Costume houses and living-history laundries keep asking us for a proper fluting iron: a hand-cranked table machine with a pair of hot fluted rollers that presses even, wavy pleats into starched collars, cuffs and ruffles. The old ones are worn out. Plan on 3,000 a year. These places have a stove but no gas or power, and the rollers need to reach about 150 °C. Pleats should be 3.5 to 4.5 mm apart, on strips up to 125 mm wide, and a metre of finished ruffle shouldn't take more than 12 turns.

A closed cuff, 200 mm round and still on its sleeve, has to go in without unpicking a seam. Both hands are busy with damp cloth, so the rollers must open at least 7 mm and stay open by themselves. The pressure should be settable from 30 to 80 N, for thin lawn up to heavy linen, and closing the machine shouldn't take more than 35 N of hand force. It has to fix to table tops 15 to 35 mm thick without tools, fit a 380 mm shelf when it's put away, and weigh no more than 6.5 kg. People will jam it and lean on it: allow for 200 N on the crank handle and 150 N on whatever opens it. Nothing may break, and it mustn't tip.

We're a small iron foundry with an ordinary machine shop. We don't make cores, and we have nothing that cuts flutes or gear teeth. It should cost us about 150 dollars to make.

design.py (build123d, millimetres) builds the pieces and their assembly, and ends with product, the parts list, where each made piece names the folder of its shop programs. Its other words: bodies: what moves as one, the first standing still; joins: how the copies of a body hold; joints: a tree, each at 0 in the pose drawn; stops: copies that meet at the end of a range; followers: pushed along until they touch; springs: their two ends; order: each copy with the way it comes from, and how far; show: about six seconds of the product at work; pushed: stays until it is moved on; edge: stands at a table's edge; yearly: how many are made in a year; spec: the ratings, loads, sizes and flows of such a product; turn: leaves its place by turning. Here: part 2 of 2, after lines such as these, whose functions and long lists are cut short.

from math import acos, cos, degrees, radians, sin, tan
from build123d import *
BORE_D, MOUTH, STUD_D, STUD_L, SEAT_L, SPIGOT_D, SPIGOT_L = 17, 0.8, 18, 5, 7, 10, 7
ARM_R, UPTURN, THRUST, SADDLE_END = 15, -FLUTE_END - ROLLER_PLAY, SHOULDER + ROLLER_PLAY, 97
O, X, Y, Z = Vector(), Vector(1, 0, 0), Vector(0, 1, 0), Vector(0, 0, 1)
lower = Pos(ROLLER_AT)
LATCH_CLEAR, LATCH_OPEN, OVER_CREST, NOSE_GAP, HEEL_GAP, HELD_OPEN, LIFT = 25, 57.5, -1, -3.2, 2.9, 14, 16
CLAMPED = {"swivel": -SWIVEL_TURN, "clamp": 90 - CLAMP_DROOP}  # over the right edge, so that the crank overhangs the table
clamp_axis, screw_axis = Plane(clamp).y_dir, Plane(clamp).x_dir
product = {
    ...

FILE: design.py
    "order": [
        {"put": ["Base-1"]},
        {"put": ["Swivel-1"], "from": Z, "travel": 20},
        {"put": ["Swivel washer-1"], "from": -Z, "travel": 15},
        {"group": "clamp", "steps": [
            {"put": ["Clamp arm-1"]},
            {"put": ["Wing screw-1"], "from": screw_axis, "travel": 30},
            {"put": ["Clamp pad-1"], "from": -screw_axis, "travel": 10}]},
        {"put": ["@clamp"], "from": Z, "travel": 40},
        {"put": ["Hinge rivet-1"], "from": clamp_axis, "travel": 25},
        {"group": "stand", "steps": [
            {"put": ["Frame-1"]},
            {"put": ["Roller stud-1"], "path": [[10, 0, 0], [0, 0, 40]]},
            {"put": ["Latch pin-1"], "from": Y, "travel": 20},
            {"put": ["Latch-1"], "from": Y, "travel": 20},
            {"put": ["Cross pin-1"], "from": -Z, "travel": 20}]},
        {"put": ["@stand"], "from": Z, "travel": 80},
        {"put": ["Frame screw-1", "Frame screw-2"], "from": -Z, "travel": 30},
        {"put": ["Lower roller-1"], "turn": {"at": (lower * Pos(UPTURN + STUD_L / 2, 0, 0)).position, "axis": -Y, "angle": 2.4}, "path": [[4.8, 0, 0.2], [0, 0, 25], [0, -60, 0]]},
        {"put": ["Journal cap-1"], "from": Z, "travel": 70},
        {"put": ["Cap screw-1"], "from": Z, "travel": 70},
        {"group": "head", "steps": [
            {"put": ["Carrier-1"]},
            {"put": ["Upper roller-1"], "path": [[-16, 0, 0], [0, 0, -40]]},
            {"group": "plate", "steps": [{"put": ["End plate-1"]}, {"put": ["Roller stud-2"], "from": X, "travel": 10}]},
            {"put": ["@plate"], "from": -X, "travel": 15},
            {"put": ["Plate screw-1"], "from": -X, "travel": 20}]},
        {"put": ["@head"], "from": Z, "travel": 70},
        {"put": ["Lever-1"], "from": Z, "travel": 60},
        {"put": ["Pivot pin-1"], "from": -X, "travel": 60},
        {"put": ["Leaf spring-1"], "from": -Y, "travel": 30},
        {"put": ["Pressure screw-1"], "from": Z, "travel": 30},
        {"put": ["Upper slug-1"], "from": X, "travel": 170},
        {"group": "handle", "steps": [
            {"put": ["Crank-1"]},
            {"put": ["Grip spindle-1"], "from": X, "travel": 15},
            {"put": ["Grip-1"], "from": X, "travel": 90},
            {"put": ["Grip washer-1"], "from": X, "travel": 10}]},
        {"put": ["@handle"], "from": X, "travel": 25},
        {"put": ["Thumb screw-1"], "from": -Y, "travel": 15},
        {"put": ["Lower slug-1"], "from": X, "travel": 190},
    ],

    "spec": {
        "size": [337, None, 250], "grams": 5730,
        "loads": [{"joint": "crank", "newtons": 200}, {"joint": "lift", "newtons": 150}, {"joint": "wing screw", "newton_metres": 2.4}],
    },
    "show": [
        {"move": {"swivel": CLAMPED["swivel"]}, "seconds": 0.3},
        {"move": {"clamp": CLAMPED["clamp"]}, "seconds": 0.6},
        {"move": {"lever": OVER_CREST}, "seconds": 0.1},
        {"move": {"latch": LATCH_CLEAR}, "seconds": 0.3},
        {"move": {"lever": HEEL_GAP}, "seconds": 0.1},
        {"move": {"lift": LIFT}, "seconds": 0.5},
        {"move": {"latch": 0}, "seconds": 0.3},
        {"move": {"lift": HELD_OPEN}, "seconds": 0.5},
        {"move": {"lift": LIFT}, "seconds": 0.2},
        {"move": {"latch": LATCH_CLEAR}, "seconds": 0.3},
        {"move": {"lift": 0}, "seconds": 0.5},
        {"move": {"lever": OVER_CREST}, "seconds": 0.1},
        {"move": {"latch": 0}, "seconds": 0.3},
        {"move": {"lever": 0}, "seconds": 0.1},
        {"move": {"pressure": 360}, "seconds": 0.5},
        {"move": {"crank": 720}, "seconds": 3, "steady": True},
    ],
}
